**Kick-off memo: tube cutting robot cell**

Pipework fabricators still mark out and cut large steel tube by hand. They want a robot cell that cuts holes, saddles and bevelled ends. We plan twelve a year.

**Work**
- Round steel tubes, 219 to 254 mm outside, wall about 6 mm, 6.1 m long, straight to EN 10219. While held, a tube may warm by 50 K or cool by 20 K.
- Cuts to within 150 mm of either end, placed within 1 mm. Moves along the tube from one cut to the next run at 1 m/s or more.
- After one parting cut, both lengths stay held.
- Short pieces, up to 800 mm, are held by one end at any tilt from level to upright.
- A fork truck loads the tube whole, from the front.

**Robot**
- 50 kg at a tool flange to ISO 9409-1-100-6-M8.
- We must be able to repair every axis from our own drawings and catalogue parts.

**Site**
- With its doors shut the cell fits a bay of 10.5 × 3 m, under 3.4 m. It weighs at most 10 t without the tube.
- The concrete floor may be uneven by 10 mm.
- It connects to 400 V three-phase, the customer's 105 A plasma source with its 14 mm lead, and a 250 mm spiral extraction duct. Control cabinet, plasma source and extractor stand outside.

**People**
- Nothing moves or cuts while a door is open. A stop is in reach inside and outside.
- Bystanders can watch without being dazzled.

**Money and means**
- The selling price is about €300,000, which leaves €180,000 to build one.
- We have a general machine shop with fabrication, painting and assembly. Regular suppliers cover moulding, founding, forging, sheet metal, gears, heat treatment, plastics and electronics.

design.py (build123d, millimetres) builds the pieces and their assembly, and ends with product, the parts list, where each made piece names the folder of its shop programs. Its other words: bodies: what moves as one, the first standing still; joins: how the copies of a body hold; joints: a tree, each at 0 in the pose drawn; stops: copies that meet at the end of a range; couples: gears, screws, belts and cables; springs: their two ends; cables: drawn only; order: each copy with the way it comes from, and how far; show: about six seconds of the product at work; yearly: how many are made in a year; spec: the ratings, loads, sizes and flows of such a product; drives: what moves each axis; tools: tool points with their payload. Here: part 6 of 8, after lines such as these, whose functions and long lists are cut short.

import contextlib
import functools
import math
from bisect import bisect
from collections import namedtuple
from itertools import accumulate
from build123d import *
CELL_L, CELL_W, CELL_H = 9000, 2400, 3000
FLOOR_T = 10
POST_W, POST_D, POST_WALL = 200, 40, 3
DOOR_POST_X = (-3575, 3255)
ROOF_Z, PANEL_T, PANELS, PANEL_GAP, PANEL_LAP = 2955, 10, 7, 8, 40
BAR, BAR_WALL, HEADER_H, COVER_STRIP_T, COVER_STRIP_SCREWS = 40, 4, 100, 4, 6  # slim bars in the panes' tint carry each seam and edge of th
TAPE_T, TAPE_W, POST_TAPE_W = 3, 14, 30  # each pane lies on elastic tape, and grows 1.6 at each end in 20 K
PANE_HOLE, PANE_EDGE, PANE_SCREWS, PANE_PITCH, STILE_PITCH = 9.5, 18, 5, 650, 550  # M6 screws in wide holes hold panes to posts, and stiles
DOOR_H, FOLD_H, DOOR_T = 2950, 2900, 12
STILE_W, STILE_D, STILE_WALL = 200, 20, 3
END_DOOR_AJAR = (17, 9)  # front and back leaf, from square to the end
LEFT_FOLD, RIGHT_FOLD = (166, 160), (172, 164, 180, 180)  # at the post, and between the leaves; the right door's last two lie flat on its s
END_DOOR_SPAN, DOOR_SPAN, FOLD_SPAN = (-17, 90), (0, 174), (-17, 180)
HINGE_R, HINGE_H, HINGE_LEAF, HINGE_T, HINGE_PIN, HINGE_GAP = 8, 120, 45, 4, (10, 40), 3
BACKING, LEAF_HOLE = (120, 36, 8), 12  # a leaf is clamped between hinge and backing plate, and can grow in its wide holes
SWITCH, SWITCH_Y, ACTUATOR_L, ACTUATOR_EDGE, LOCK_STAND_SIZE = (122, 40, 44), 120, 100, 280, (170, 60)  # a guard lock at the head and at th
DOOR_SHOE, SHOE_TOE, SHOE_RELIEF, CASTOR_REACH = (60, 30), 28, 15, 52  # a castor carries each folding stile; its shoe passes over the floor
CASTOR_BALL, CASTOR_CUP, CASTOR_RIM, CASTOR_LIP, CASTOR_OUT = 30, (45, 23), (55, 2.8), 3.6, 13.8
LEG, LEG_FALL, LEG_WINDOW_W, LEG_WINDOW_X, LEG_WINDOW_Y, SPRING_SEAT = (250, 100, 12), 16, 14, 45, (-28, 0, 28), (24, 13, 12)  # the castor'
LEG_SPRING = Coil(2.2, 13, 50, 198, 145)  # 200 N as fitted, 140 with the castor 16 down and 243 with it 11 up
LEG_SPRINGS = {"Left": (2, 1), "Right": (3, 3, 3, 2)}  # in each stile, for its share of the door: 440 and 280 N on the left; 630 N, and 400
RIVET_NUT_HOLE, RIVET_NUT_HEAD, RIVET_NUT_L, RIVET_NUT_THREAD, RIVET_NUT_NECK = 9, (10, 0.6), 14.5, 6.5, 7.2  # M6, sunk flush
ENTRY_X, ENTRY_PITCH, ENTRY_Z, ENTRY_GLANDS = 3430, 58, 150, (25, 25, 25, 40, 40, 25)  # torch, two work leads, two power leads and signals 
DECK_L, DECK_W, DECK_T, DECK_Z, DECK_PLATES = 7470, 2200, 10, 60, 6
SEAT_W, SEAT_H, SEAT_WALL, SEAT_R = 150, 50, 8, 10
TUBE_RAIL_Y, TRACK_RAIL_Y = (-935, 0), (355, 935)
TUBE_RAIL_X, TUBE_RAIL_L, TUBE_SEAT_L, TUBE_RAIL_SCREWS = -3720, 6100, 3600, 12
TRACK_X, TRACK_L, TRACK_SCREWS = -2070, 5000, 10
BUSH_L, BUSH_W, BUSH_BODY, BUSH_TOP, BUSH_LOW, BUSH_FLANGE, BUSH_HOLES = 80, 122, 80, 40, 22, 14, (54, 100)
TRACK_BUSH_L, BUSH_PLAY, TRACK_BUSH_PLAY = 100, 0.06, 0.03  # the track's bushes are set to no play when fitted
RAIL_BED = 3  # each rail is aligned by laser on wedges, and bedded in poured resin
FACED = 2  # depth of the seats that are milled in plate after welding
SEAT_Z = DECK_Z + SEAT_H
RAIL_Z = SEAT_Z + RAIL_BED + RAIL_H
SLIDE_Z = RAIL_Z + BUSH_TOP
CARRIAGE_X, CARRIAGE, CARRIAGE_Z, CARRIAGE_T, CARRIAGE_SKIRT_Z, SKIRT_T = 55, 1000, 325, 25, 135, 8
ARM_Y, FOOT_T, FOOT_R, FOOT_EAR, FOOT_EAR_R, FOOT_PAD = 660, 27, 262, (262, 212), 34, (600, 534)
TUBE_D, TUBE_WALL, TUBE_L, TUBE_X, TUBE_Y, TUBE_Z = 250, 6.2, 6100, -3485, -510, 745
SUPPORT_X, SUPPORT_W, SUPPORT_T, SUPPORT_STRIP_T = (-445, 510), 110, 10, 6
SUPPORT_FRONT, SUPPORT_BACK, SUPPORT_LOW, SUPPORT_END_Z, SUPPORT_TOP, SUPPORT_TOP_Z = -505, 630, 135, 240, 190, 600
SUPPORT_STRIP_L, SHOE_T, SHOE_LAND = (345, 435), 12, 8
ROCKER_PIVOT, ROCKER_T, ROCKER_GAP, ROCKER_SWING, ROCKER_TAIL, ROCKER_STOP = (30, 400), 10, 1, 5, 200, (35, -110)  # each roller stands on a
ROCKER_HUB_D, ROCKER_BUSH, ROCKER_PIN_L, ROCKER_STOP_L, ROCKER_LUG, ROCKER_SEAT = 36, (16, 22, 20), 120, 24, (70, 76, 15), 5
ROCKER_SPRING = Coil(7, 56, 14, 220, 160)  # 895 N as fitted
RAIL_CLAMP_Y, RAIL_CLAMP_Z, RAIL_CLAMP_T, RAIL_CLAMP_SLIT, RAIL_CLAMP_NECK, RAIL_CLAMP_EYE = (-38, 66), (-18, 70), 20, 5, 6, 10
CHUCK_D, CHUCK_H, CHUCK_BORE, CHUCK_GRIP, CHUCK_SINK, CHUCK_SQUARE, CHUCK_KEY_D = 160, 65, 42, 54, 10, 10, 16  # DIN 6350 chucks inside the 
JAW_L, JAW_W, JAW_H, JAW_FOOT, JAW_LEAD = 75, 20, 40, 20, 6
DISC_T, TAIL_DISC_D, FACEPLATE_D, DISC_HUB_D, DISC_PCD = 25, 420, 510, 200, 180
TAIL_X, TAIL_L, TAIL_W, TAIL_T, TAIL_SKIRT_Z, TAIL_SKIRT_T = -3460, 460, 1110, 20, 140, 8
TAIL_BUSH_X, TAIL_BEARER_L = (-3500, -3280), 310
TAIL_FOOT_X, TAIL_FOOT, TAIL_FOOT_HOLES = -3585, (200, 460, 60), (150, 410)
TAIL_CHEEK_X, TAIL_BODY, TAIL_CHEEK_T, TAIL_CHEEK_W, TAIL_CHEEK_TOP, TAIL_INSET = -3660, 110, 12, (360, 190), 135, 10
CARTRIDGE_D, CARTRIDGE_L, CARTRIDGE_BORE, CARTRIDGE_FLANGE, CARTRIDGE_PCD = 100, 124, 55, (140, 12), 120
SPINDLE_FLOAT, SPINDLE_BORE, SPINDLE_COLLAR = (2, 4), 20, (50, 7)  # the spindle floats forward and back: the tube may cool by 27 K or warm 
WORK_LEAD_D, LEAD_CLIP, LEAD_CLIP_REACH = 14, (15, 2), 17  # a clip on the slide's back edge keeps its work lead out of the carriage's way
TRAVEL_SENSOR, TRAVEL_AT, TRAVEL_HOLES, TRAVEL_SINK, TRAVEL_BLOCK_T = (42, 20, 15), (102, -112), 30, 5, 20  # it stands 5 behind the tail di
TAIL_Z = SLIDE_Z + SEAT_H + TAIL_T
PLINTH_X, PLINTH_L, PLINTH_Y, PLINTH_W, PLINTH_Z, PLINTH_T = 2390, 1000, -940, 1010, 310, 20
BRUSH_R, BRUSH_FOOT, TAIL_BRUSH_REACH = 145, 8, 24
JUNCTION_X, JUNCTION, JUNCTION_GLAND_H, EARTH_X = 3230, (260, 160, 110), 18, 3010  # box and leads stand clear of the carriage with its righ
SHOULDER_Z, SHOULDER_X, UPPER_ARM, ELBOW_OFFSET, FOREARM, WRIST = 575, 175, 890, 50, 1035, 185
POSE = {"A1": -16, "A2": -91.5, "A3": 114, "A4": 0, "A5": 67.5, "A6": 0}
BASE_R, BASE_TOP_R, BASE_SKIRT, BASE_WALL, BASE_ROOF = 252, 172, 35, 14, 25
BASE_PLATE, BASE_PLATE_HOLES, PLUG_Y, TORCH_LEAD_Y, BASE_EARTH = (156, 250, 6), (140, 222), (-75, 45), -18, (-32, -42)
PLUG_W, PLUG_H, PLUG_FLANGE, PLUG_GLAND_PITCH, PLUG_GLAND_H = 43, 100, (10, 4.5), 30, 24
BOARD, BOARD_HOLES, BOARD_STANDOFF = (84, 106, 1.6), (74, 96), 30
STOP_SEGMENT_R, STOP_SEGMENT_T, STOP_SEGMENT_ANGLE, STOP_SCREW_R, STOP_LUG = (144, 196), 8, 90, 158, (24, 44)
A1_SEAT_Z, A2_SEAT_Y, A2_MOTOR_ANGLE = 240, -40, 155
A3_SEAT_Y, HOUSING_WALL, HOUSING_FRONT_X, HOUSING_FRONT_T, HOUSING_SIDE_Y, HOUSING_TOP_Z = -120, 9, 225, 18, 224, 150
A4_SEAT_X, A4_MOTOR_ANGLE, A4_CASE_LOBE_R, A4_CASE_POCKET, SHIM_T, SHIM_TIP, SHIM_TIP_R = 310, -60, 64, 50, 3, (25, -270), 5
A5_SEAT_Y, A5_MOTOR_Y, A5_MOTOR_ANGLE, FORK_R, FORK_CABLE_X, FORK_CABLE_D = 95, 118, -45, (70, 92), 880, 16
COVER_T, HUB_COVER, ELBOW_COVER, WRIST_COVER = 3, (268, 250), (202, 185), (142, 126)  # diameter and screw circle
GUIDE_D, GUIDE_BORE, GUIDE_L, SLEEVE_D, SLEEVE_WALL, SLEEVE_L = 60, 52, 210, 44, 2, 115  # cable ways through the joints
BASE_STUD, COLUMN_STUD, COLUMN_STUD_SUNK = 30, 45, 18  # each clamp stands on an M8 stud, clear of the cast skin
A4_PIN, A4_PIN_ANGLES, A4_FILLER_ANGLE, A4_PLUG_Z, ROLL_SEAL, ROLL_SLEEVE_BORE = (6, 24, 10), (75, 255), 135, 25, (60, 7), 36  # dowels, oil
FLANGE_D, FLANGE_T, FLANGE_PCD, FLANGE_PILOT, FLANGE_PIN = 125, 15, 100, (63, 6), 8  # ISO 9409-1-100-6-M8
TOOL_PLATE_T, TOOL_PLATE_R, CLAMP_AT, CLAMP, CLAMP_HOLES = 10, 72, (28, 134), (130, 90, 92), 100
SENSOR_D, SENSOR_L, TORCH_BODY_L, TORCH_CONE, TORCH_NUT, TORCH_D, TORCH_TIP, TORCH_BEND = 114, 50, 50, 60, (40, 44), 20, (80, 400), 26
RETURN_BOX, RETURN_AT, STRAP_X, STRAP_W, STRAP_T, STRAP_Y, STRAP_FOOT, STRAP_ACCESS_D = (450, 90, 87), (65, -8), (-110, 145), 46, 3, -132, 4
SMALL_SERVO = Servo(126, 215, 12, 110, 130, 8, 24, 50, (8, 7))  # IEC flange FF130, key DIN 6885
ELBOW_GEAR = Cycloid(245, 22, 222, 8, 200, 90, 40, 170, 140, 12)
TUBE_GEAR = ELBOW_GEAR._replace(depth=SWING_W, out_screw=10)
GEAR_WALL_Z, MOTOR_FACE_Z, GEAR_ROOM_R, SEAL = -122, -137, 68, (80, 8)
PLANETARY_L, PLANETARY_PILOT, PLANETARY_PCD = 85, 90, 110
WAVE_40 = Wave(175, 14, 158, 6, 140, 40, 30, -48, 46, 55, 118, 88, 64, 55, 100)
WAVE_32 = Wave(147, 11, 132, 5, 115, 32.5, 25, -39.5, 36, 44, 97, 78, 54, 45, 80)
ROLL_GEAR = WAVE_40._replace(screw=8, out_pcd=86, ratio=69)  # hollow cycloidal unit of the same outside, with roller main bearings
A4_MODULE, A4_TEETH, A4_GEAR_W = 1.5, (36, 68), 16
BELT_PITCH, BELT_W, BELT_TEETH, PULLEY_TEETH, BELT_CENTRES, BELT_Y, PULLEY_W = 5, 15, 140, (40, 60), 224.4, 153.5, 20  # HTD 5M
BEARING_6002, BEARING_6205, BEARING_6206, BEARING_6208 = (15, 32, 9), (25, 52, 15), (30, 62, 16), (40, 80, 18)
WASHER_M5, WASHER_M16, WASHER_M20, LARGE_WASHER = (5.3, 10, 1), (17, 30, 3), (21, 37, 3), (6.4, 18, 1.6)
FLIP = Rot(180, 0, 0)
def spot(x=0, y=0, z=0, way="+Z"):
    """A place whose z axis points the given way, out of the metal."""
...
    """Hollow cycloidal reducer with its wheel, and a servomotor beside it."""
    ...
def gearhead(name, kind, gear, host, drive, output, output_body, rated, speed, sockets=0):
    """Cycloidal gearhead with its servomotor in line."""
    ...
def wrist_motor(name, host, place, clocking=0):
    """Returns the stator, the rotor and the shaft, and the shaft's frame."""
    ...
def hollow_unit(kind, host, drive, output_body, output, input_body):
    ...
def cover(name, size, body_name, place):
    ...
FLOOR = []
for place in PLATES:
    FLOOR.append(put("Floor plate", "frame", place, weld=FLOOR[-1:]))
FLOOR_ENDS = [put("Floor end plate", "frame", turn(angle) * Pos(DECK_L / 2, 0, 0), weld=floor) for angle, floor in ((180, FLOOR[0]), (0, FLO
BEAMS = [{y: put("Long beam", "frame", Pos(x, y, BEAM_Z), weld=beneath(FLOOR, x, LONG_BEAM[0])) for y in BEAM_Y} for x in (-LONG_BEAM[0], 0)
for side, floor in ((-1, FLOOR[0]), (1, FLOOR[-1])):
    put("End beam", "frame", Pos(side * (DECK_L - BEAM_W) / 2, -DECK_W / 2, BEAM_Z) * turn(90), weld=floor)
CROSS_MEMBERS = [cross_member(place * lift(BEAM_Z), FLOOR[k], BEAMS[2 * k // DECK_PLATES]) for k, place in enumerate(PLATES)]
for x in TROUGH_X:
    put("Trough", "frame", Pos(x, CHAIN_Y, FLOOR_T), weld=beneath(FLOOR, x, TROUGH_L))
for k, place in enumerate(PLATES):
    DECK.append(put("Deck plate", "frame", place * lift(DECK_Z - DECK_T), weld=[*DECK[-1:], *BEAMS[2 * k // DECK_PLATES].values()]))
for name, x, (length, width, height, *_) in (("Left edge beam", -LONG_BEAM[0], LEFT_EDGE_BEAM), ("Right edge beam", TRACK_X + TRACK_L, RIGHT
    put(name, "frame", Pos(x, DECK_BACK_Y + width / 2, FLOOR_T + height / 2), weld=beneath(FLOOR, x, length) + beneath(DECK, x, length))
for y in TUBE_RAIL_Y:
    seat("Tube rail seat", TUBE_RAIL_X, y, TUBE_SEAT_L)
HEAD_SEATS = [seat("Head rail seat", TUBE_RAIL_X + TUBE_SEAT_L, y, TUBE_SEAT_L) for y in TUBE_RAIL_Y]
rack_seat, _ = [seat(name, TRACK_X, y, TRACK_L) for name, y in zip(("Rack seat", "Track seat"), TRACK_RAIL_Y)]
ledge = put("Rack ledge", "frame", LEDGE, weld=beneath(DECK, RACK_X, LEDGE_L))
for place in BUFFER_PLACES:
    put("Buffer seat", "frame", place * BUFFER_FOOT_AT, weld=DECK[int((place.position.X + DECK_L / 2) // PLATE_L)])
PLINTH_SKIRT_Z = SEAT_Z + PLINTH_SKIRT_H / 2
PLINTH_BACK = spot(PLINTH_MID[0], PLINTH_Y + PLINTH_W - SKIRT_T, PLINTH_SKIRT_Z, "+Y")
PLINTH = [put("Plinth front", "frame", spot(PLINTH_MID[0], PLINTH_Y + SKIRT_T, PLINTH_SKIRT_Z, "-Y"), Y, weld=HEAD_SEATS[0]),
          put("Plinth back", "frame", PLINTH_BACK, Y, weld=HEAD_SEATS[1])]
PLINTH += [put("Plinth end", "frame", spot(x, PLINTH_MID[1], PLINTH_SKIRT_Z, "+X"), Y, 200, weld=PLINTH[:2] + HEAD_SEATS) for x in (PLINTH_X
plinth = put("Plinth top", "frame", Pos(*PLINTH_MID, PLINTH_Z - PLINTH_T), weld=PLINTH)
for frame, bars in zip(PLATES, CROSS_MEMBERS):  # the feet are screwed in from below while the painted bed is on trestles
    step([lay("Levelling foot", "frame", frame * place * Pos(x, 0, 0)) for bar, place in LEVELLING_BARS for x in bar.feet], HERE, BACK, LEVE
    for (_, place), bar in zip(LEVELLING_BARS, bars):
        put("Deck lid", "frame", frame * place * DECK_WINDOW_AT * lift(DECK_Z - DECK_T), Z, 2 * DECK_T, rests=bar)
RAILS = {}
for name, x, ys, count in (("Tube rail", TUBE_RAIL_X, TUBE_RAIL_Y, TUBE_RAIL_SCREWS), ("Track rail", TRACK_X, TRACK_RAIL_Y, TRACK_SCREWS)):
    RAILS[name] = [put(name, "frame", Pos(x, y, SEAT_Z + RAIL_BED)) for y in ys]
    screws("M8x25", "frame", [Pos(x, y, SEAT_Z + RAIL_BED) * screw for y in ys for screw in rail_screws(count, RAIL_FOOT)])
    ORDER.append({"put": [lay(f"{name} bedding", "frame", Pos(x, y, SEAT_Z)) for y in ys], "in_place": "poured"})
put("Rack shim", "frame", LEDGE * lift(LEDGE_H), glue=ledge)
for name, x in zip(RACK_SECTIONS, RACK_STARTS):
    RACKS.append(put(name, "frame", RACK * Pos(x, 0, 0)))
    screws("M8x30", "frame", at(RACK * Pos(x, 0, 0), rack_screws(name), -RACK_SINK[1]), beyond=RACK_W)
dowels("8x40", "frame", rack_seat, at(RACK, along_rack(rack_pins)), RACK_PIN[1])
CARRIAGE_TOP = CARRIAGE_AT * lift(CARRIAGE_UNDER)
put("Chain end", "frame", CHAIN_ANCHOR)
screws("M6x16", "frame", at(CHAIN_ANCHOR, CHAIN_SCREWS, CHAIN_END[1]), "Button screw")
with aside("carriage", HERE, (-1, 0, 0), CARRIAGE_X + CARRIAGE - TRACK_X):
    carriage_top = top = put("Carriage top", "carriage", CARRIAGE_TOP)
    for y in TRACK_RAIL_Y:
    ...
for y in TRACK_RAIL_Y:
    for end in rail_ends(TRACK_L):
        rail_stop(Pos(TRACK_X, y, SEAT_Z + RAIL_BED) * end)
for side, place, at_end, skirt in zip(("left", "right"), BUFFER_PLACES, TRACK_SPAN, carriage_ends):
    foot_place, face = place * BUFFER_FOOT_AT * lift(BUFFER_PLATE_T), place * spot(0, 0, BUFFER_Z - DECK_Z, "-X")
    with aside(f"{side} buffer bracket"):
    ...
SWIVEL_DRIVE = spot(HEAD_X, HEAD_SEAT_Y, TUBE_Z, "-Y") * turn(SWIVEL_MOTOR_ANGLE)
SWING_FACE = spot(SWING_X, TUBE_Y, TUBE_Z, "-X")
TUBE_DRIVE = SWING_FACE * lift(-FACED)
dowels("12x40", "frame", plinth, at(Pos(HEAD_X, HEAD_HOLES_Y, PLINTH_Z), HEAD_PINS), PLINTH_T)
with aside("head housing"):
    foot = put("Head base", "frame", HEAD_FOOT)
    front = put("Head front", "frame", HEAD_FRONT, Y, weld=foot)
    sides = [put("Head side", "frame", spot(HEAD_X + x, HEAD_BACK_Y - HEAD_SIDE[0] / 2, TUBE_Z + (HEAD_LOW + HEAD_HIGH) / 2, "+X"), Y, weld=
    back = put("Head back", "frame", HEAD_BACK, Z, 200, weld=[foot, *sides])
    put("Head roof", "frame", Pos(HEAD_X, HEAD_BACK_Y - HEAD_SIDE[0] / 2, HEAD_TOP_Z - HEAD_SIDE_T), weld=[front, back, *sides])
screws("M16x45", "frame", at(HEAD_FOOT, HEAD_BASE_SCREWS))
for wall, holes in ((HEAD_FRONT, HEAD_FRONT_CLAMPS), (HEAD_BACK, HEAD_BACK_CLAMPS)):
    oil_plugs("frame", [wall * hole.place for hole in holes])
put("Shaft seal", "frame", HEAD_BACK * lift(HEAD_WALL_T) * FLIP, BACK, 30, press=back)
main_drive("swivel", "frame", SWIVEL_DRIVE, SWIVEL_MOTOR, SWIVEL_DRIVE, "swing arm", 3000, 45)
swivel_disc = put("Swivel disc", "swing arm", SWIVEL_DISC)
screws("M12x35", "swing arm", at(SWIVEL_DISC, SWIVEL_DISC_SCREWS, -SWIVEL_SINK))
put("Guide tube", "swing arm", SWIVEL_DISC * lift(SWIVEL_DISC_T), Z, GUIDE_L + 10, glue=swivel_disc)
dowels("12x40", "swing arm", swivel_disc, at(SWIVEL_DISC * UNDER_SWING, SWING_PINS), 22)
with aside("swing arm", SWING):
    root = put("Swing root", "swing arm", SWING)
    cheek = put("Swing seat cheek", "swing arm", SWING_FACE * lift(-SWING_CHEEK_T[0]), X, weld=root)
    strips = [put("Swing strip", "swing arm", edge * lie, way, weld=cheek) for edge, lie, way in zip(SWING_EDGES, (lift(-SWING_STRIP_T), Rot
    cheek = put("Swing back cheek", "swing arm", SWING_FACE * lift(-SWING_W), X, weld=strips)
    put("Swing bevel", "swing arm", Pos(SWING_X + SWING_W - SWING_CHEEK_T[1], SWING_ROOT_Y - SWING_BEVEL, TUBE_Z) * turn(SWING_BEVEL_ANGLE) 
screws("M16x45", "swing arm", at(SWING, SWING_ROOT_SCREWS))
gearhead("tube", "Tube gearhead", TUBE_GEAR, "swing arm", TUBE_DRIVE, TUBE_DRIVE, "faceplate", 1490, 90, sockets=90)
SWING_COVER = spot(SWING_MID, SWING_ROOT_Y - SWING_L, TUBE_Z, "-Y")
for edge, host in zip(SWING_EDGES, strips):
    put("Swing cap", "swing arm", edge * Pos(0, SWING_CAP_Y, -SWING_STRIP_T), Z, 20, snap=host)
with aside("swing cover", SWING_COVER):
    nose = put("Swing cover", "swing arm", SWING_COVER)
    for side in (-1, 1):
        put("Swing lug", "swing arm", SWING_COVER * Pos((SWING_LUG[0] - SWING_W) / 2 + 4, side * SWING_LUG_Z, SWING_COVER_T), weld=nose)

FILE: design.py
screws("M6x12", "swing arm", at(SWING_COVER, SWING_COVER_SCREWS), "Button screw")
put("Slip ring", "faceplate", TUBE_DRIVE * lift(TUBE_GEAR.face))
put("Earth brush", "swing arm", SWING_FACE, Y)
screws("M6x20", "swing arm", at(SWING_FACE, BRUSH_SCREWS, BRUSH_FOOT))
chuck("faceplate", spot(FACEPLATE_X + DISC_T, TUBE_Y, TUBE_Z, "-X"), "Faceplate")
hinge("swivel", "frame", "swing arm", SWIVEL_DRIVE, span=(-90, 90))  # for short work in the chuck alone: it is braked at 0 while a tube lies on the supports
hinge("tube", "swing arm", "faceplate", TUBE_DRIVE, span=(-360, 360))
JUNCTION_BOX = spot(JUNCTION_X, PLINTH_Y + PLINTH_W, PLINTH_SKIRT_Z, "+Y")
put("Junction box", "frame", JUNCTION_BOX)
screws("M6x12", "frame", at(JUNCTION_BOX, JUNCTION_SCREWS, 4), "Button screw")
earth_screw("frame", PLINTH_BACK * PLINTH_EARTH)


# ---- Supports, tube and tailstock
SPRING_LINE = Pos(0, ROCKER_PIVOT[1] - ROCKER_TAIL, ROCKER_Z + ROCKER_T + ROCKER_LUG[1] / 2)


def rocker(name, frame, side):
    """The front one is the same plate, turned over."""
    pivot = frame * PIVOTS[side > 0] * lift(ROCKER_Z)
    with aside(name, frame, (side, 0, 0), 60):
        arm = put("Rocker", name, pivot if side > 0 else pivot * lift(ROCKER_T) * Rot(0, 180, 0))
        hub = put("Rocker hub", name, pivot, weld=arm)
        put("Rocker lug", name, frame * SPRING_LINE * spot(side * (ROCKER_SPRING.fitted_length / 2 + ROCKER_LUG[2] - ROCKER_SEAT), 0, 0, "-X" if side > 0 else "+X"), weld=arm)
        for z, way in ((0, BACK), (ROCKER_HUB_L - ROCKER_BUSH[2], Z)):
            put("Rocker bush", name, pivot * lift(z), way, 30, press=hub)
    return arm

def support(name, x):
    """Returns what stands out on its left and on its right, and its clamp."""
    frame = spot(x - SUPPORT_W / 2, TUBE_Y, 0, "+X")
    with aside(name, HERE, (-1, 0, 0), x + SUPPORT_W - TUBE_RAIL_X):
        first = put("Support plate", name, frame)
        inside = [put("Support shoe", name, Pos(x, y, SLIDE_Z), X, weld=first) for y in TUBE_RAIL_Y]
        for end, way, strip, length in zip((SUPPORT_FRONT, SUPPORT_BACK), ("+Y", "-Y"), ("Support front strip", "Support back strip"), SUPPORT_STRIP_L):
            inside.append(put("Support nose", name, spot(x, TUBE_Y + end, (SUPPORT_END_Z + SUPPORT_LOW - SUPPORT_STRIP_T) / 2, way), BACK, weld=first))
            run = Vector(0, math.copysign(SUPPORT_TOP, end) - end, SUPPORT_TOP_Z - SUPPORT_END_Z).normalized()
            slope = Plane((x, TUBE_Y + end, SUPPORT_END_Z), run, (0, math.copysign(run.Z, end), abs(run.Y))).location
            inside.append(put(strip, name, slope * Pos(length / 2, 0, -SUPPORT_STRIP_T), weld=first))
        second = put("Support cover plate", name, frame * lift(SUPPORT_W - SUPPORT_T), weld=inside)
        rockers = [f"{name} {side} rocker" for side in ("front", "back")]
        with aside(f"{name} rockers", HERE, Z, SUPPORT_TOP_Z):  # a screw clamp holds their spring shut until the stop pins are in
            arms = [rocker(rockers[0], frame, -1)]
            spring("Rocker spring", ROCKER_SPRING, frame * SPRING_LINE * spot(-ROCKER_SPRING.fitted_length / 2, 0, 0, "+X"), *rockers)
            arms.append(rocker(rockers[1], frame, 1))
        for rocker_body, arm, pivot, stop, way in zip(rockers, arms, at(frame, PIVOTS), at(frame, ROCKER_STOPS), (Z, BACK)):
            put("Dowel 16x120", name, pivot * lift(SUPPORT_W - ROCKER_PIN_L), BACK, ROCKER_PIN_L, press=second)
            pin = put("Dowel 12x24", name, stop, BACK, ROCKER_STOP_L + 10, press=first)
            hinge(rocker_body, name, rocker_body, pivot * lift(SUPPORT_W / 2), way, (0, ROCKER_SWING))
            STOPS.extend({"joint": rocker_body, "at": angle, "between": [arm, pin]} for angle in (0, ROCKER_SWING))
        bushes(name, [x])
        clamp, head = rail_clamp(name, x - SUPPORT_W / 2, -1)
        for rocker_body, axle_place in zip(rockers, at(frame, AXLE_PLACES)):
            roller_body = rocker_body.replace("rocker", "roller")
            with aside(roller_body, axle_place):
                roller = put("Roller", roller_body, axle_place * lift(ROLLER_GAP))
                for z, way in zip(ROLLER_SEATS, (BACK, Z)):
                    JOINS.append([bearing("6205", roller_body, rocker_body, axle_place * lift(ROLLER_GAP + z), way)[0], roller, "press"])
                axle = put("Roller axle", rocker_body, axle_place, BACK, 100)
                put("Circlip 25", rocker_body, axle_place * lift(AXLE_GROOVE[1] + 0.05), Z, 40, snap=axle)
            put("Washer M16", rocker_body, axle_place * lift(-ROCKER_T) * FLIP, Z, 20)
            screws("M16x35", rocker_body, [axle_place * lift(-ROCKER_T - WASHER_M16[2]) * FLIP])
            hinge(roller_body, rocker_body, roller_body, axle_place)
    return head, second, clamp


right_support, left_support = support("right support", SUPPORT_X[1]), support("left support", SUPPORT_X[0])
tube = lay("Tube", "faceplate", spot(TUBE_X, TUBE_Y, TUBE_Z, "+X"))
ORDER.append({"put": [tube], "path": [[DISC_T - CHUCK_H - JAW_H, 0, 0], [0, 0, 2 * TUBE_D]]})

TAIL_AT = Pos(TAIL_X, TAIL_Y, 0)
TAIL_FOOT_AT, TAIL_CLIP_AT = Pos(TAIL_FOOT_X, TUBE_Y, TAIL_Z), TAIL_AT * lift(TAIL_UNDER) * TAIL_CLIP
TAIL_CHEEK = spot(TAIL_CHEEK_X, TUBE_Y, TUBE_Z, "+X")
TAIL_SPINDLE = TAIL_CHEEK * lift(-CARTRIDGE_FLANGE[1])
TAIL_BRUSH_AT = TAIL_CHEEK * lift(TAIL_BODY - TAIL_CHEEK_T) * TAIL_BRUSH
TRAVEL_PLACE = TAIL_CHEEK * lift(TAIL_BODY - TAIL_CHEEK_T) * TRAVEL_MOUNT
with aside("tailstock", HERE, (-1, 0, 0), TAIL_X + TAIL_L - TUBE_RAIL_X):
    top = put("Tail top", "tailstock", TAIL_AT * lift(TAIL_UNDER))
    sides = [put("Tail side", "tailstock", TAIL_AT * spot(0, y, (TAIL_UNDER + TAIL_SKIRT_Z) / 2, "-Y"), (0, -1, 0), weld=top) for y in (TAIL_SKIRT_T - TAIL_W / 2, TAIL_W / 2)]
    for x in (-TAIL_L / 2, TAIL_L / 2 - TAIL_SKIRT_T):
        put("Tail end", "tailstock", TAIL_AT * spot(x, 0, 0, "+X"), (0, -1, 0), weld=[top, *sides])
    for y in TUBE_RAIL_Y:
        put("Tail bearer", "tailstock", Pos(TAIL_BEARER_X, y, SLIDE_Z + SEAT_H / 2), BACK, weld=top)
    tail_bushes = bushes("tailstock", TAIL_BUSH_X)
    tail_clamp, tail_head = rail_clamp("tailstock", TAIL_X + TAIL_L / 2, 1)
    put("Lead clip", "tailstock", TAIL_CLIP_AT, Z, 20)
    screws("M6x12", "tailstock", [TAIL_CLIP_AT * lift(LEAD_CLIP[1])], "Button screw")
    dowels("12x40", "tailstock", top, at(TAIL_FOOT_AT, TAIL_PINS), TAIL_T)
    with aside("tail bracket"):
        foot = put("Tail foot", "tailstock", TAIL_FOOT_AT)
        cheeks = [put("Tail cheek", "tailstock", TAIL_CHEEK * lift(z), Y, weld=foot) for z in (0, TAIL_BODY - TAIL_CHEEK_T)]
        middle = Pos(TAIL_CHEEK_X + TAIL_BODY / 2, TUBE_Y, TUBE_Z)
        for side in (0, 180):
            edge = middle * turn(side) * spot(0, -sum(TAIL_CHEEK_W) / 4, TAIL_CHEEK_LOW + TAIL_STRIP_RISE / 2 + 1, "-Y") * Rot(-TAIL_STRIP_LEAN, 0, 0)
            put("Tail strip", "tailstock", edge * lift(-SKIRT_T), weld=cheeks)
        put("Tail cap", "tailstock", middle * lift(TAIL_CHEEK_TOP - 24), weld=cheeks)
    screws("M16x80", "tailstock", at(TAIL_FOOT_AT, TAIL_FOOT_SCREWS))
    cartridge = put("Tail cartridge", "tailstock", TAIL_SPINDLE, BACK, 160)
    with aside("tail spindle", TAIL_SPINDLE, Z, 180):
        spindle = put("Tail spindle", "tail spindle", TAIL_SPINDLE)
        JOINS.append([bearing("6208", "tailstock", "tail spindle", TAIL_SPINDLE * lift(CARTRIDGE_L - BEARING_6208[2]), BACK, 160)[1], spindle, "press"])
    JOINS.append([bearing("6206", "tailstock", "tail spindle", TAIL_SPINDLE * lift(SPINDLE_FLOAT[1]), BACK)[1], spindle, "press"])
    put("Circlip 30", "tail spindle", TAIL_SPINDLE * lift(SPINDLE_GROOVE[1] + 0.05), BACK, 30, snap=spindle)
    put("Bearing cap", "tailstock", TAIL_SPINDLE * FLIP, Z, 30)
    screws("M8x25", "tailstock", at(TAIL_SPINDLE, CARTRIDGE_SCREWS, COVER_T))
    put("Tail brush", "tailstock", TAIL_BRUSH_AT, Y, 60)
    screws("M6x20", "tailstock", at(TAIL_BRUSH_AT, BRUSH_SCREWS, BRUSH_FOOT))
    put("Travel block", "tailstock", TRAVEL_PLACE)
    put("Travel sensor", "tailstock", TRAVEL_PLACE * lift(TRAVEL_BLOCK_T))
    screws("M4x40", "tailstock", at(TRAVEL_PLACE, TRAVEL_SCREWS, TRAVEL_BLOCK_T + TRAVEL_SENSOR[2] - TRAVEL_SINK))
    chuck("tail spindle", TAIL_SPINDLE * lift(SPINDLE_FACE), "Tail disc")
tail_stops = [rail_stop(Pos(TUBE_RAIL_X, y, SEAT_Z + RAIL_BED) * rail_ends(TUBE_RAIL_L)[0]) for y in TUBE_RAIL_Y]
hinge("tail spindle", "tailstock", "tail spindle", TAIL_SPINDLE)

CLAMP_OUT = RAIL_CLAMP_T + 8
TO_TAIL, BETWEEN = SUPPORT_X[0] - (SUPPORT_W + TAIL_L) / 2 - TAIL_X - 2 * CLAMP_OUT, SUPPORT_X[1] - SUPPORT_X[0] - SUPPORT_W - CLAMP_OUT
for name, x, clamp, ends in (
        ("tailstock", TAIL_X, tail_clamp, ((TUBE_RAIL_X - TAIL_BUSH_X[0] + BUSH_L / 2, tail_bushes[0], tail_stops[0]), (TO_TAIL, tail_head, left_support[0]))),
        ("left support", SUPPORT_X[0], left_support[2], ((-TO_TAIL, left_support[0], tail_head), (BETWEEN, left_support[1], right_support[0]))),
        ("right support", SUPPORT_X[1], right_support[2], ((-BETWEEN, right_support[0], left_support[1]), (PLINTH_X - SUPPORT_X[1] - SUPPORT_W / 2, right_support[1], PLINTH[2])))):
    # Each range is that with the other two where they stand
    slide(name, name, Pos(x, TUBE_RAIL_Y[0], RAIL_Z), [end[0] for end in ends], holds_by=[clamp, RAILS["Tube rail"][0]])
    STOPS += [{"joint": name, "at": end[0], "between": list(end[1:])} for end in ends]

# ---- Arm
BASE = Pos(CARRIAGE_X, ARM_Y, CARRIAGE_Z - FACED + FOOT_T) * turn(-90)
COLUMN = BASE * turn(POSE["A1"])
UPPER = COLUMN * Pos(SHOULDER_X, 0, SHOULDER_Z) * Rot(0, POSE["A2"], 0)
ELBOW = UPPER * Pos(UPPER_ARM, 0, 0) * Rot(0, POSE["A3"], 0)
FORE = ELBOW * lift(ELBOW_OFFSET)
HAND = FORE * Pos(FOREARM, 0, 0) * Rot(0, POSE["A5"], 0)
TOOL = HAND * spot(WRIST, 0, 0, "+X")
CONNECTORS = BASE * WINDOW
BOARD_PLACE = CONNECTORS * BOARD_AT * lift(-BOARD_STANDOFF - BOARD[2])
A3_OUTPUT = UPPER * Pos(UPPER_ARM, 0, 0) * A3_DRIVE

FOOT = CARRIAGE_TOP * UNDER_FOOT
dowels("12x60", "carriage", carriage_top, at(FOOT, FOOT_PINS), 18)  # through the foot plate into the base
put("Foot plate", "carriage", FOOT)
step([lay("Washer M20", "carriage", place) for place in at(FOOT, FOOT_SCREWS)], FOOT, Z, 20)
screws("M20x50", "carriage", at(FOOT, FOOT_SCREWS, WASHER_M20[2]))
BENCH.append([])  # the arm is built on a stand of its own
with aside("base and column"):
    column = put("Column", "column", COLUMN)
    oil_plugs("column", at(COLUMN, OIL_PLUGS + A1_PLUGS))
    harness_clamp("column", COLUMN * COLUMN_CLAMP_PLACE)
    earth_screw("column", COLUMN * COLUMN_EARTH_PLACE)
    bundle_clamp("column", COLUMN * COLUMN_BUNDLE_CLAMP, COLUMN_STUD)
    put("Shaft seal", "column", COLUMN * A1_SEAL * lift(-SEAL[1]), Z, 160, press=column)
    main_drive("A1", "column", COLUMN * A1_DRIVE, COLUMN * A1_MOTOR, BASE * A1_DRIVE, "carriage", 3000, 180, "Long servomotor")
    main_drive("A2", "column", COLUMN * A2_DRIVE, COLUMN * A2_MOTOR, UPPER * spot(0, A2_SEAT_Y, 0, "-Y"), "upper arm", 3000, 158)
    with aside("base", HERE, BACK):
        base = put("Base", "carriage", BASE)
        bundle_clamp("carriage", BASE * BASE_BUNDLE_CLAMP, BASE_STUD)
        put("Stop segment", "carriage", BASE * lift(BASE_TOP_Z))
        screws("M6x20", "carriage", at(BASE * lift(BASE_TOP_Z), STOP_SCREWS, STOP_SEGMENT_T), "Button screw")
        with aside("connector plate"):
            put("Connector plate", "carriage", CONNECTORS)
            cable_gland(ENTRY_GLANDS[0], "carriage", CONNECTORS * TORCH_GLAND, BASE_PLATE[2])
            earth_screw("carriage", CONNECTORS * PLATE_EARTH)
            step([lay("Standoff", "carriage", place) for place in at(CONNECTORS, STANDOFFS, -BOARD_STANDOFF)], HERE, BACK, 20)
            screws("M3x10", "carriage", at(CONNECTORS, STANDOFFS, BASE_PLATE[2]))
            put("Resolver board", "carriage", BOARD_PLACE, BACK, 20)
            screws("M3x8", "carriage", [place * FLIP for place in at(BOARD_PLACE, BOARD_SCREWS)])
            for name, plug, place in zip(("Power connector", "Connector"), PLUGS, at(CONNECTORS, PLUG_PLACES)):
                put(name, "carriage", place)
                screws("M4x10", "carriage", corners(place * lift(PLUG_FLANGE[1]), *plug.holes))
        screws("M5x12", "carriage", at(CONNECTORS, WINDOW_SCREWS, BASE_PLATE[2]), "Button screw")
    screws("M12x45", "carriage", at(BASE, BASE_OUTPUT_SCREWS))
    put("Guide tube", "carriage", BASE * spot(0, 0, BASE_CEILING_Z, "-Z"), Z, GUIDE_L + 10, glue=base)
hinge("A1", "carriage", "column", COLUMN * lift(A1_SEAT_Z), Z, axis_span("A1"))

put("Upper arm", "upper arm", UPPER, (0, -1, 0))
with aside("arm housing", ELBOW, Y):
    housing = put("Arm housing", "arm housing", ELBOW)
    screws("M12x12", "arm housing", at(ELBOW, LIFTING_HOLES), "Plug")
    put("Grommet", "arm housing", ELBOW * HOUSING_INLET, Z, 30, glue=housing)
    gearhead("A3", "Elbow gearhead", ELBOW_GEAR, "arm housing", ELBOW * A3_DRIVE, A3_OUTPUT, "upper arm", 1490, 160)
    cover("Elbow cover", ELBOW_COVER, "arm housing", ELBOW * HOUSING_SIDE)
for hub, size, name in zip(HUBS, ("M12x55", "M12x45"), ("Shoulder cover", "Elbow cover")):
    screws(size, "upper arm", output_screws(hub.gear, place=UPPER * outward(hub, hub.seat + hub.web)))
    cover(name, hub.cover, "upper arm", UPPER * outward(hub, hub.outside))
for place in at(UPPER, CLAMP_PLACES):
    harness_clamp("upper arm", place)
hinge("A2", "column", "upper arm", UPPER * Pos(0, A2_SEAT_Y, 0), Y, axis_span("A2"))
hinge("A3", "upper arm", "arm housing", ELBOW * Pos(0, A3_SEAT_Y, 0), Y, axis_span("A3"))

ROLL, ROLL_OUTPUT = ELBOW * A4_DRIVE, FORE * spot(A4_SEAT_X, 0, 0, "+X")
put("Roll seal", "arm housing", ELBOW * A4_FRONT * lift(-ROLL_SEAL[1] - 1), Z, 20, press=housing)
dowels("6x24", "arm housing", housing, at(ELBOW * A4_FRONT, A4_PINS), A4_PIN[2])
motor, shaft, shaft_place = wrist_motor("A4", "arm housing", ELBOW * A4_MOTOR, 180 / A4_TEETH[0])
small = put("Roll pinion", "A4 rotor", shaft_place, Z, 40, glue=shaft)
put("Shim plate", "arm housing", ELBOW * A4_FRONT)
put("Gear case", "arm housing", ELBOW * A4_FRONT * lift(SHIM_T))
oil_plugs("arm housing", at(ELBOW * A4_FRONT * lift(SHIM_T), A4_PLUGS))
with aside("A4 reducer", ROLL):
    _, output, wave_input = hollow_unit("Roll reducer", "arm housing", ROLL, "forearm", ROLL_OUTPUT, "A4 wheel")
    wheel = put("Roll wheel", "A4 wheel", ROLL, BACK, 30)
    screws("M4x20", "A4 wheel", at(ROLL, A4_WHEEL_SCREWS))

for size, places in (("M8x120", A4_LONG_SCREWS), ("M8x30", A4_SHORT_SCREWS)):
    screws(size, "arm housing", at(ROLL, places, ROLL_GEAR.flange))
adapter = put("Forearm adapter", "forearm", ROLL_OUTPUT)
screws("M8x30", "forearm", at(ROLL_OUTPUT, ADAPTER_SCREWS))
put("Roll sleeve", "forearm", ROLL_OUTPUT, Z, 170, glue=adapter)
put("Forearm", "forearm", FORE, X)
singly("M8x25", "forearm", at(FORE * FOREARM_FLANGE, FOREARM_SCREWS))
hinge("A4", "arm housing", "forearm", ROLL, Z, axis_span("A4"))  # with 50 kg its bearing sees 700 N m of tilt at rest, 1400 in a stop from full speed and 2100 at the peak of A3
follows("A4 wheel", "arm housing", ROLL, "A4", -ROLL_GEAR.ratio, (wave_input, output), unit=True)
follows("A4 rotor", "arm housing", shaft_place, "A4 wheel", -A4_TEETH[1] / A4_TEETH[0], (small, wheel))
driven("A4", motor, 265, 480, 230)

BEND, BEND_OUTPUT = FORE * A5_DRIVE, HAND * spot(0, A5_SEAT_Y, 0, "-Y")
motor, shaft, shaft_place = wrist_motor("A5", "forearm", FORE * A5_MOTOR_FITTED, -A5_MOTOR_ANGLE)
with aside("A5 reducer", BEND):
    _, output, wave_input = hollow_unit("Strain wave 40", "forearm", BEND, "wrist", BEND_OUTPUT, "A5 pulley")
    wheel = put("Wrist pulley", "A5 pulley", BEND, BACK, 30)
    screws("M4x20", "A5 pulley", at(BEND, PULLEY_SCREWS))
screws("M6x25", "forearm", flange_screws(WAVE_40, WAVE_40.flange, BEND))
small = put("Motor pulley", "A5 rotor", shaft_place, Z, 40)
screws("M5x8", "A5 rotor", [shaft_place * PULLEY_SET_SCREW], "Set screw")
belt = lay("Belt", "forearm", FORE * BELT_SIDE * lift(BELT_Y - FORK_Y))
BENCH[-1].append({"put": [belt], "in_place": "wound"})  # slipped over both pulleys with the motor slid toward the wrist, then tensioned
wrist = put("Wrist housing", "wrist", HAND, (0, -1, 0), 60)
screws("M6x20", "wrist", output_screws(WAVE_40, place=HAND * WRIST_FLOOR))
put("Cable sleeve", "wrist", HAND * WRIST_FLOOR * FLIP, glue=wrist)
put("Belt cover", "forearm", FORE * BELT_SIDE)
screws("M5x50", "forearm", at(FORE * BELT_SIDE, BELT_COVER_SCREWS, BELT_COVER_GRIP))
hinge("A5", "forearm", "wrist", HAND * Pos(0, A5_SEAT_Y, 0), Y, axis_span("A5"))
follows("A5 pulley", "forearm", BEND, "A5", WAVE_40.ratio, (wave_input, output), unit=True)
follows("A5 rotor", "forearm", shaft_place, "A5 pulley", None, (small, wheel), belt=belt)
driven("A5", motor, 265, 480, 230)

TWIST = HAND * A6_DRIVE
motor, shaft, shaft_place = wrist_motor("A6", "wrist", HAND * A6_MOTOR)
cover("Wrist cover", WRIST_COVER, "wrist", HAND * WRIST_SIDE)
with aside("A6 reducer", TWIST):
    _, output, wave_input = hollow_unit("Strain wave 32", "wrist", TWIST, "flange", TWIST, "A6 rotor")
    put("Drive hub", "A6 rotor", shaft_place, BACK, 30)
    screws("M4x12", "A6 rotor", at(shaft_place, DRIVE_HUB_SCREWS))
screws("M5x20", "wrist", flange_screws(WAVE_32, WAVE_32.flange, TWIST), beyond=20)
flange = put("Tool flange", "flange", TOOL)
screws("M5x16", "flange", at(TOOL, FLANGE_SCREWS, -FLANGE_SINK), beyond=20)
hinge("A6", "wrist", "flange", TWIST, Z, axis_span("A6"))  # A4 to A6 have the arm's own ranges: with this hose pack the controller holds them to half
follows("A6 rotor", "wrist", shaft_place, "A6", -WAVE_32.ratio, (wave_input, output), unit=True)
driven("A6", motor, 118, 300, 320)

# ---- Tool and hose pack
dowels("8x24", "flange", flange, [TOOL * TOOL_PIN], FLANGE_PIN)  # through the tool plate into the collision sensor
with aside("tool plate", TOOL, Z, 20):
    put("Centring ring", "flange", TOOL, Z, 30, glue=put("Tool plate", "flange", TOOL))
    unit([("Hose clamp", "flange", TOOL * CLAMP_PLACE), ("Hose clamp spindle", "flange", TOOL * CLAMP_PLACE * SPINDLE_PLACE)])
    screws("M8x25", "flange", [place * FLIP for place in at(TOOL * CLAMP_PLACE, CLAMP_SCREWS, -TOOL_PLATE_T)])
put("Collision sensor", "flange", TOOL * lift(TOOL_PLATE_T), Z, 20)
screws("M8x35", "flange", at(TOOL, TOOL_SCREWS, TOOL_PLATE_T + SENSOR_GRIP), beyond=SENSOR_L)
put("Torch body", "flange", TOOL * lift(TORCH_BODY_Z), Z, 20)
screws("M6x25", "flange", at(TOOL, TORCH_BODY_SCREWS, TORCH_BODY_Z + SENSOR_GRIP), beyond=TORCH_BODY_L + TORCH_CONE)
unit([(name, "flange", TOOL * lift(TORCH_Z)) for name in ("Torch", "Torch nut")], Z, 40)
put("Distance sensor", "flange", TOOL * DISTANCE_MOUNT, Z, 40)
screws("M6x12", "flange", at(TOOL * DISTANCE_MOUNT, DISTANCE_SCREWS, HINGE_T), "Button screw")

HOSE_PLATE = ELBOW * DRESS
put("Hose plate", "arm housing", HOSE_PLATE)
screws("M8x20", "arm housing", at(HOSE_PLATE, DRESS_SCREWS))
put("Return box", "arm housing", HOSE_PLATE * BOX_PLACE)
put("Ball holder", "arm housing", HOSE_PLATE * HOLDER_PLACE)
screws("M6x16", "arm housing", at(HOSE_PLATE * BOX_PLACE, BOX_SCREWS, 7) + at(HOSE_PLATE * HOLDER_PLACE, BALL_SCREWS, 7), "Button screw")
for place in at(HOSE_PLATE, STRAP_PLACES):
    put("Hose strap", "arm housing", place)
    screws("M6x12", "arm housing", [place * STRAP_FOOT_SCREW, place * STRAP_TOP_SCREW], "Button screw", RETURN_BOX[2])
close_group("arm", HERE, Z, 600)
singly("M20x55", "carriage", at(BASE * lift(BASE_SKIRT), BASE_BOLTS))


# ---- Enclosure
def standing(frame, x, y, length):
    """A post, stile or leaf in a hinge's frame, with its drilled face toward y."""
    return frame * Plane((x, y, -length / 2), Z, Y).location


def hung(x, y, along, out):
    """The frame of a door's hinges: x runs along the leaf when they lie flat, and y out of the post's face."""
    return Plane((x, y, DOOR_Z), (along, 0, 0), (0, 0, along * out)).location


def floor_at(x):
    return FLOOR_ENDS[x > 0] if abs(x) > DECK_L / 2 else FLOOR[int((x + DECK_L / 2) // PLATE_L)]


def erect(x, y, way, z=0):
    return Plane((x, y, z), Z, way).location


def across_roof(x):
    return Pos(x, BAR - ROOF_W / 2, ROOF_UNDER - BAR / 2) * turn(90)


POST_Y, POST_BACK = (CELL_W - POST_D) / 2, -HINGE_GAP - POST_W / 2
END_HINGES = [hung(-CELL_L / 2 - HINGE_GAP, side * (ROOF_W / 2 - HINGE_R), -1, -side) for side in (-1, 1)]
FRONT_HINGES = [hung(x - side * POST_BACK, -CELL_W / 2 - HINGE_R, side, -1) for x, side in zip(DOOR_POST_X, (1, -1))]
POST_PLACES = [standing(frame, POST_BACK, -HINGE_R - POST_D / 2, POST[0]) for frame in END_HINGES + FRONT_HINGES]
POST_PLACES += [standing(hung((CELL_L - POST_W) / 2, side * POST_Y, 1, -side), 0, 0, POST[0]) for side in (-1, 1)]
POSTS = [put(name, "frame", place, (1, 0, 0) if place.position.Z < CELL_H / 2 else (-1, 0, 0), weld=floor_at(place.position.X))
         for name, place in zip(["Hinge post"] * 2 + ["Door post"] * 2 + ["Corner post"] * 2, POST_PLACES)]
HEADER_PLACES = [Pos(x, (BAR - ROOF_W) / 2, ROOF_UNDER - HEADER_H / 2) for x in (-HEADER[0], 0)]
HEADERS = [put(name, "frame", place, weld=[POSTS[k] for k in posts]) for name, place, posts in zip(("Left header", "Right header"), HEADER_PLACES, ((0, 2), (3, 4)))]
SEAM_X = [(k - PANELS / 2) * BACK_PITCH for k in range(1, PANELS)]
MULLION_PLACES = [erect(x, (CELL_W - BAR) / 2, Y, FLOOR_T) for x in SEAM_X] + [erect((CELL_L - BAR) / 2, 0, X, FLOOR_T)]
MULLIONS = [put("Mullion", "frame", place, X, weld=floor_at(place.position.X)) for place in MULLION_PLACES]
BACK_HEADERS = [put("Back header", "frame", Pos(x, ROOF_W / 2, ROOF_UNDER - BAR / 2), weld=[post, *under])
                for x, post, under in ((-BACK_HEADER[0], POSTS[1], MULLIONS[:PANELS // 2]), (0, POSTS[5], MULLIONS[PANELS // 2:-1]))]
JOINS += [[*HEADERS, "weld"], [*BACK_HEADERS, "weld"]]
DOOR_HEADER = across_roof((BAR - CELL_L) / 2)
ROOF_BARS = [put("Door header", "frame", DOOR_HEADER, weld=[HEADERS[0], POSTS[1]]),
             *[put("Rafter", "frame", across_roof((k - PANELS / 2) * ROOF_PITCH), weld=[bars[2 * k // PANELS] for bars in (HEADERS, BACK_HEADERS)]) for k in range(1, PANELS)],
             put("End header", "frame", across_roof((CELL_L - BAR) / 2), weld=[HEADERS[1], POSTS[5], MULLIONS[-1]])]
STAND_PLACES = [place * Pos(-LOCK_STAND[0] / 2, 0, FLOOR_T + LOCK_STAND[2] / 2)
                for place in [Pos((BAR - CELL_L) / 2 + LOCK_Y, y, 0) * turn(90) for y in (SWITCH_Y, -SWITCH_Y)] + [Pos(x, (BAR - ROOF_W) / 2, 0) for x in LOCK_X]]
for place in STAND_PLACES:
    put("Lock stand", "frame", place, weld=floor_at(place.position.X))


def rivet_nuts(body_name, host, places):
    copies = step([lay("Rivet nut", body_name, place * lift(-RIVET_NUT_HEAD[1])) for place in places], places[0], Z, 20)
    JOINS.extend([copy, host, "crimp"] for copy in copies)


def guard(name, place, holes, size):
    put(name, "frame", place, travel=50)
    screws(size, "frame", at(place, holes, HINGE_T), "Button screw")


for post, place in zip(POSTS[:4], POST_PLACES):
    rivet_nuts("frame", post, at(place, POST_NUTS))
BUTTONS = [OUTER_BUTTON] * 2 + [INNER_BUTTON] * 2 + [OUTER_BUTTON] * 2  # one outside each corner, and two for whoever is inside
for post, place, button in zip(POSTS, POST_PLACES, BUTTONS):
    rivet_nuts("frame", post, at(place * button, BUTTON_SCREWS))
    if button is OUTER_BUTTON:
        put("Lead bush", "frame", place * STOP_LEAD * lift(-POST_D) * FLIP, Z, 2 * POST_D, glue=post)
    guard("Stop button", place * button, BUTTON_SCREWS, "M6x20")
FRONT_LOCKS, FOOT_LOCKS = at(HEADER_PLACES[0], LEFT_LOCKS) + at(HEADER_PLACES[1], RIGHT_LOCKS), [place * STAND_LOCK for place in STAND_PLACES]
for place in at(DOOR_HEADER, END_LOCKS) + FRONT_LOCKS + FOOT_LOCKS:
    guard("Door switch", place, SWITCH_SCREWS, "M6x12")


def washered(size, body_name, places):
    """Screws on large washers, under which polycarbonate can grow."""
    step([lay("Large washer M6", body_name, place) for place in places], places[0], Z, 10)
    screws(size, body_name, at(HERE, places, LARGE_WASHER[2]), "Button screw")


def glaze(name, place, bars):
    """A wall pane on its two tapes; it is screwed to a post through the wide one."""
    pane, sides = PANES[name]
    tapes = [put("Post tape" if side in sides else "Wall tape", "frame",
                 place * Pos(FLOOR_T, side * (pane[1] / 2 - (PANE_EDGE if side in sides else TAPE_W / 2)), -(PANEL_T + TAPE_T) / 2), Z, 20, glue=bar) for side, bar in zip((-1, 1), bars)]
    put(name, "frame", place, glue=tapes)
    for side in sides:
        washered("M6x20", "frame", at(place, pane_screws(pane, side)))


def strip(name, bar_place, holes):
    """Over a seam: its screws pass between the panes, and clamp both."""
    place = bar_place * lift((BAR + COVER_STRIP_T) / 2 + TAPE_T + PANEL_T)
    put(name, "frame", place)
    screws("M6x25", "frame", at(place, holes, COVER_STRIP_T / 2), "Button screw")


WALL_Y, WALL_BARS = (CELL_W + PANEL_T) / 2 + TAPE_T, [POSTS[1], *MULLIONS[:-1], POSTS[5]]
BACK_PANES = [erect((k + 0.5 - PANELS / 2) * BACK_PITCH, WALL_Y, Y) for k in range(PANELS)]
for k, (name, place) in enumerate(zip(["Corner panel", *["Back panel"] * (PANELS - 2), "Entry panel"], BACK_PANES)):
    glaze(name, place, WALL_BARS[k:k + 2])
    half, bed = 2 * k // PANELS, Pos((k + 0.5 - PANELS / 2) * ROOF_PITCH, -ROOF_PANEL[0] / 2, ROOF_UNDER) * turn(90)
    tape = put("Roof tape", "frame", bed * lift(TAPE_T / 2), glue=[*ROOF_BARS[k:k + 2], HEADERS[half], BACK_HEADERS[half]])
    put("Roof panel", "frame", bed * lift(TAPE_T + PANEL_T / 2), glue=tape)
for m, place in zip(ENTRY_GLANDS, ENTRIES):
    cable_gland(m, "frame", BACK_PANES[-1] * place, PANEL_T)
END_PANES = [erect((CELL_L + PANEL_T) / 2 + TAPE_T, side * CELL_W / 4, X) for side in (-1, 1)]
glaze("Duct panel", END_PANES[0], (MULLIONS[-1], POSTS[4]))
glaze("End panel", END_PANES[1], (POSTS[5], MULLIONS[-1]))
put("Duct collar", "frame", END_PANES[0] * DUCT)
put("Duct ring", "frame", END_PANES[0] * DUCT * lift(-PANEL_T) * FLIP)
screws("M6x20", "frame", [place * FLIP for place in at(END_PANES[0] * DUCT, DUCT_SCREWS, -PANEL_T - COVER_T)])
for place in MULLION_PLACES:
    strip("Cover strip", place, STRIP_SCREWS)
for place in PLACES["Rafter"]:
    strip("Roof strip", place, ROOF_STRIP_SCREWS)
for name, post_x, posts in zip(("Left panel", "Right panel"), DOOR_POST_X, (POSTS[2::-2], POSTS[4:2:-1])):
    glaze(name, erect((post_x + math.copysign(CELL_L / 2 - POST_W / 2, post_x)) / 2, -WALL_Y, (0, -1, 0)), posts)

def sprung_stile(body_name, name, place, outward, springs):
    """A stile with its leg; the castor rolls on the ground outside the floor plate, and follows it 16 down and 11 up."""
    leg_body, ball_body = f"{body_name} leg", f"{body_name} ball"
    x, y, _ = point(place, 0, 0, outward * CASTOR_REACH)
    foot = Plane((x, y, CASTOR_OUT), heading(place, (0, 0, outward)), Z).location
    with aside(f"{body_name} stile", place, Z, 50):
        stile = put(name, body_name, place)
        for nuts in filter(None, (LEAF_NUTS, stile_nuts(STILE_HANDS[name]))):
            rivet_nuts(body_name, stile, at(place, nuts))
        with aside(leg_body, HERE, BACK, LEG[0]):
            leg = put("Door leg", leg_body, place * Pos(LEG_X, 0, -LEG[2] / 2))
            shoe = put("Door shoe", leg_body, foot, X, 50, weld=leg)
            housing, _ = unit([("Castor housing", leg_body, foot), ("Castor ball", ball_body, foot)], BACK, 30)
            seats = step([lay("Spring seat", body_name, seat) for seat in at(place, SPRING_SEATS, -STILE_WALL - SPRING_SEAT[2])], place, Z, 20)
            for y in {1: LEG_WINDOW_Y[1:2], 2: LEG_WINDOW_Y[::2], 3: LEG_WINDOW_Y}[springs]:
                spring("Leg spring", LEG_SPRING, place * spot(LEG_X + LEG_WINDOW_X, y, 0, "+X"), leg_body, body_name, Y)
        screws("M6x12", body_name, at(place, SPRING_SEATS), "Button screw")
    JOINS.append([housing, shoe, "glue"])
    slide(leg_body, leg_body, place * Pos(LEG_X + LEG[0] / 2, 0, 0), (-LEG_FALL, LEG_RISE), body_name, Z)  # it reaches down where the ground falls away, or the cell is levelled
    STOPS.extend([{"joint": leg_body, "at": -LEG_FALL, "between": [leg, seats[1]]}, {"joint": leg_body, "at": LEG_RISE, "between": [shoe, stile]}])
    hinge(ball_body, leg_body, ball_body, foot * CASTOR_CENTRE, Y)  # it rolls every way


def backed(body_name, places, spacer=0):
    """Two screws at each place on a leaf's face, through the leaf into a backing plate."""
    step([lay("Backing plate", body_name, place) for place in at(HERE, places, -DOOR_T - BACKING[2])], places[0], BACK, 30)
    screws(f"M6x{25 + spacer}", body_name, [seat for place in places for seat in at(place, BACKING_SCREWS, spacer + HINGE_T)], "Button screw")


def door(name, on, frame, angle, span, leaf_name, springs=0, last=True, hinged_outside=False, **more):
    """A leaf on three hinges, which swings out of its post's face; returns the frame of the next leaf's hinges."""
    height, width, locks, stile_screws, _ = LEAVES[leaf_name]
    swung, upside_up = frame * turn(angle), heading(frame)[2] > 0
    edge = swung * Pos(width + 2 * HINGE_GAP, -2 * HINGE_R - DOOR_T - STILE_D, 0) * FLIP
    kind, turned_over = "Right hinge" if upside_up else "Left hinge", Pos(height, 0, 0) * Rot(0, 180, 0)
    leaf_place = standing(swung, HINGE_GAP + width / 2, -HINGE_R - DOOR_T / 2, height)
    upright_leaf, spacer = leaf_place if upside_up else leaf_place * turned_over, STILE_D * hinged_outside
    actuators = [upright_leaf * lock * (HERE if upside_up != hinged_outside else lift(-DOOR_T) * FLIP) for lock in locks]
    step([lay(kind, on, frame * lift(z)) for z in HINGE_Z], frame, Y, 30)
    singly("M6x20", on, [frame * lift(z) * screw for z in HINGE_Z for screw in hinge_screws(-1)], not springs and (-POST_W, 0, 0), kind="Button screw", beyond=22 - 20 * bool(springs))
    with aside(name, HERE, Z, HINGE_PIN[1] + 20):
        put(leaf_name, name, upright_leaf)
        step([lay(f"{kind} leaf", name, swung * lift(z)) for z in HINGE_Z], swung, Y, 30)
        backed(name, [leaf_place * Pos(height / 2 + z, HINGE_EDGE - width / 2, DOOR_T / 2) for z in HINGE_Z])
        if spacer:
            step([lay("Armature spacer", name, place) for place in actuators], actuators[0], Z, 30)
        step([lay("Door actuator", name, place * lift(spacer)) for place in actuators], actuators[0], Z, 30)
        backed(name, actuators, spacer)
        if springs:
            x, y, _ = point(edge, POST_BACK, -HINGE_R - STILE_D / 2, 0)
            stile = "Closing stile" if last else "Reverse stile" if upside_up else "Door stile"
            sprung_stile(name, stile, erect(x, y, heading(edge, Y), STILE_Z), -1 if hinged_outside else 1, springs)
        else:
            put("End stile", name, leaf_place * Pos(0, (width - BAR) / 2, -(DOOR_T + BAR) / 2), BACK, 50)
        washered("M6x30" if springs else "M6x20", name, at(leaf_place, stile_screws))
    if angle == FOLD_SPAN[1]:  # it is hung ajar and then folded flat, so that its shoe passes under the leaf before it
        ORDER[-1]["turn"] = {"at": point(frame), "axis": heading(frame), "angle": -20}
    hinge(name, on, name, frame, Z, [limit - angle for limit in span], lifts_off=True, **more)  # its pins are upright, so it stays where the hand leaves it
    return edge


for name, frame, angle in zip(("front end door", "back end door"), END_HINGES, END_DOOR_AJAR):
    door(name, "frame", frame, angle, END_DOOR_SPAN, "End leaf")
for side, frame, angles in zip(("Left", "Right"), FRONT_HINGES, (LEFT_FOLD, RIGHT_FOLD)):
    names = ["frame"] + [f"{side.lower()} {name}" for name in ("door", "fold", "second fold", "third fold")]
    unfolded = {name: -angle for name, angle in zip(names[2:], angles[1:])}
    for k, (angle, springs) in enumerate(zip(angles, LEG_SPRINGS[side])):
        frame = door(names[k + 1], names[k], frame, angle, FOLD_SPAN if k else DOOR_SPAN, f"{side} leaf", springs, k == len(angles) - 1, k % 2 == 0, **({} if k else {"after": unfolded}))


if __name__ == "__main__":
    assembly = Compound(children=[
        *[place * piece for piece in [make_floor_plate()] for place in PLACES["Floor plate"]],  # Floor plate
        *[place * piece for piece in [make_floor_end_plate()] for place in PLACES["Floor end plate"]],  # Floor end plate
        *[place * piece for piece in [make_long_beam()] for place in PLACES["Long beam"]],  # Long beam
        *[place * piece for piece in [make_end_beam()] for place in PLACES["End beam"]],  # End beam
        *[place * piece for piece in [make_levelling_bar()] for place in PLACES["Levelling bar"]],  # Levelling bar
        *[place * piece for piece in [make_twin_levelling_bar()] for place in PLACES["Twin levelling bar"]],  # Twin levelling bar
        *[place * piece for piece in [make_cross_beam()] for place in PLACES["Cross beam"]],  # Cross beam
        *[place * piece for piece in [make_short_cross_beam()] for place in PLACES["Short cross beam"]],  # Short cross beam
        *[place * piece for piece in [make_left_edge_beam()] for place in PLACES["Left edge beam"]],  # Left edge beam
        *[place * piece for piece in [make_right_edge_beam()] for place in PLACES["Right edge beam"]],  # Right edge beam
        *[place * piece for piece in [make_levelling_foot()] for place in PLACES["Levelling foot"]],  # Levelling foot
        *[place * piece for piece in [make_deck_plate()] for place in PLACES["Deck plate"]],  # Deck plate
        *[place * piece for piece in [make_deck_lid()] for place in PLACES["Deck lid"]],  # Deck lid
        *[place * piece for piece in [make_tube_rail_seat()] for place in PLACES["Tube rail seat"]],  # Tube rail seat
        *[place * piece for piece in [make_head_rail_seat()] for place in PLACES["Head rail seat"]],  # Head rail seat
        *[place * piece for piece in [make_rack_seat()] for place in PLACES["Rack seat"]],  # Rack seat
        *[place * piece for piece in [make_track_seat()] for place in PLACES["Track seat"]],  # Track seat
        *[place * piece for piece in [make_plinth_front()] for place in PLACES["Plinth front"]],  # Plinth front
        *[place * piece for piece in [make_plinth_back()] for place in PLACES["Plinth back"]],  # Plinth back
        *[place * piece for piece in [make_plinth_end()] for place in PLACES["Plinth end"]],  # Plinth end
        *[place * piece for piece in [make_plinth_top()] for place in PLACES["Plinth top"]],  # Plinth top
        *[place * piece for piece in [make_rail(TUBE_RAIL_L, TUBE_RAIL_SCREWS)] for place in PLACES["Tube rail"]],  # Tube rail
        *[place * piece for piece in [make_rail(TRACK_L, TRACK_SCREWS)] for place in PLACES["Track rail"]],  # Track rail
        *[place * piece for piece in [make_rail_bedding(TUBE_RAIL_L, TUBE_RAIL_SCREWS)] for place in PLACES["Tube rail bedding"]],  # Tube rail bedding
        *[place * piece for piece in [make_rail_bedding(TRACK_L, TRACK_SCREWS)] for place in PLACES["Track rail bedding"]],  # Track rail bedding
        *[place * piece for piece in [make_carriage_top()] for place in PLACES["Carriage top"]],  # Carriage top
        *[place * piece for piece in [make_carriage_side()] for place in PLACES["Carriage side"]],  # Carriage side
        *[place * piece for piece in [make_carriage_end()] for place in PLACES["Carriage end"]],  # Carriage end
        *[place * piece for piece in [make_carriage_short_end()] for place in PLACES["Carriage short end"]],  # Carriage short end
        *[place * piece for piece in [make_carriage_bearer()] for place in PLACES["Carriage bearer"]],  # Carriage bearer
        *[place * piece for piece in [make_drive_plate()] for place in PLACES["Drive plate"]],  # Drive plate
        *[place * piece for piece in [make_planetary_case()] for place in PLACES["Planetary gearbox"]],  # Planetary gearbox
        *[place * piece for piece in [make_planetary_output()] for place in PLACES["Planetary gearbox output"]],  # Planetary gearbox output
        *[place * piece for piece in [make_coupling(2 * PLANETARY_L / 3 - RUN)] for place in PLACES["Planetary gearbox input"]],  # Planetary gearbox input
        *[place * piece for piece in [make_servo(SMALL_SERVO)] for place in PLACES["Servomotor"]],  # Servomotor
        *[place * piece for piece in [make_servo_shaft(SMALL_SERVO)] for place in PLACES["Servomotor shaft"]],  # Servomotor shaft
        *[place * piece for piece in [make_track_pinion()] for place in PLACES["Track pinion"]],  # Track pinion
        *[place * piece for piece in [make_ball_bush(BUSH_L, BUSH_PLAY)] for place in PLACES["Ball bush"]],  # Ball bush
        *[place * piece for piece in [make_ball_bush(TRACK_BUSH_L, TRACK_BUSH_PLAY)] for place in PLACES["Track bush"]],  # Track bush
        *[place * piece for piece in [make_chain_end()] for place in PLACES["Chain end"]],  # Chain end
        *[place * piece for piece in [make_hatch_cover()] for place in PLACES["Hatch cover"]],  # Hatch cover
        *[place * piece for piece in [make_trough()] for place in PLACES["Trough"]],  # Trough
        *[place * piece for piece in [make_buffer_seat()] for place in PLACES["Buffer seat"]],  # Buffer seat
        *[place * piece for piece in [make_buffer_foot()] for place in PLACES["Buffer foot"]],  # Buffer foot
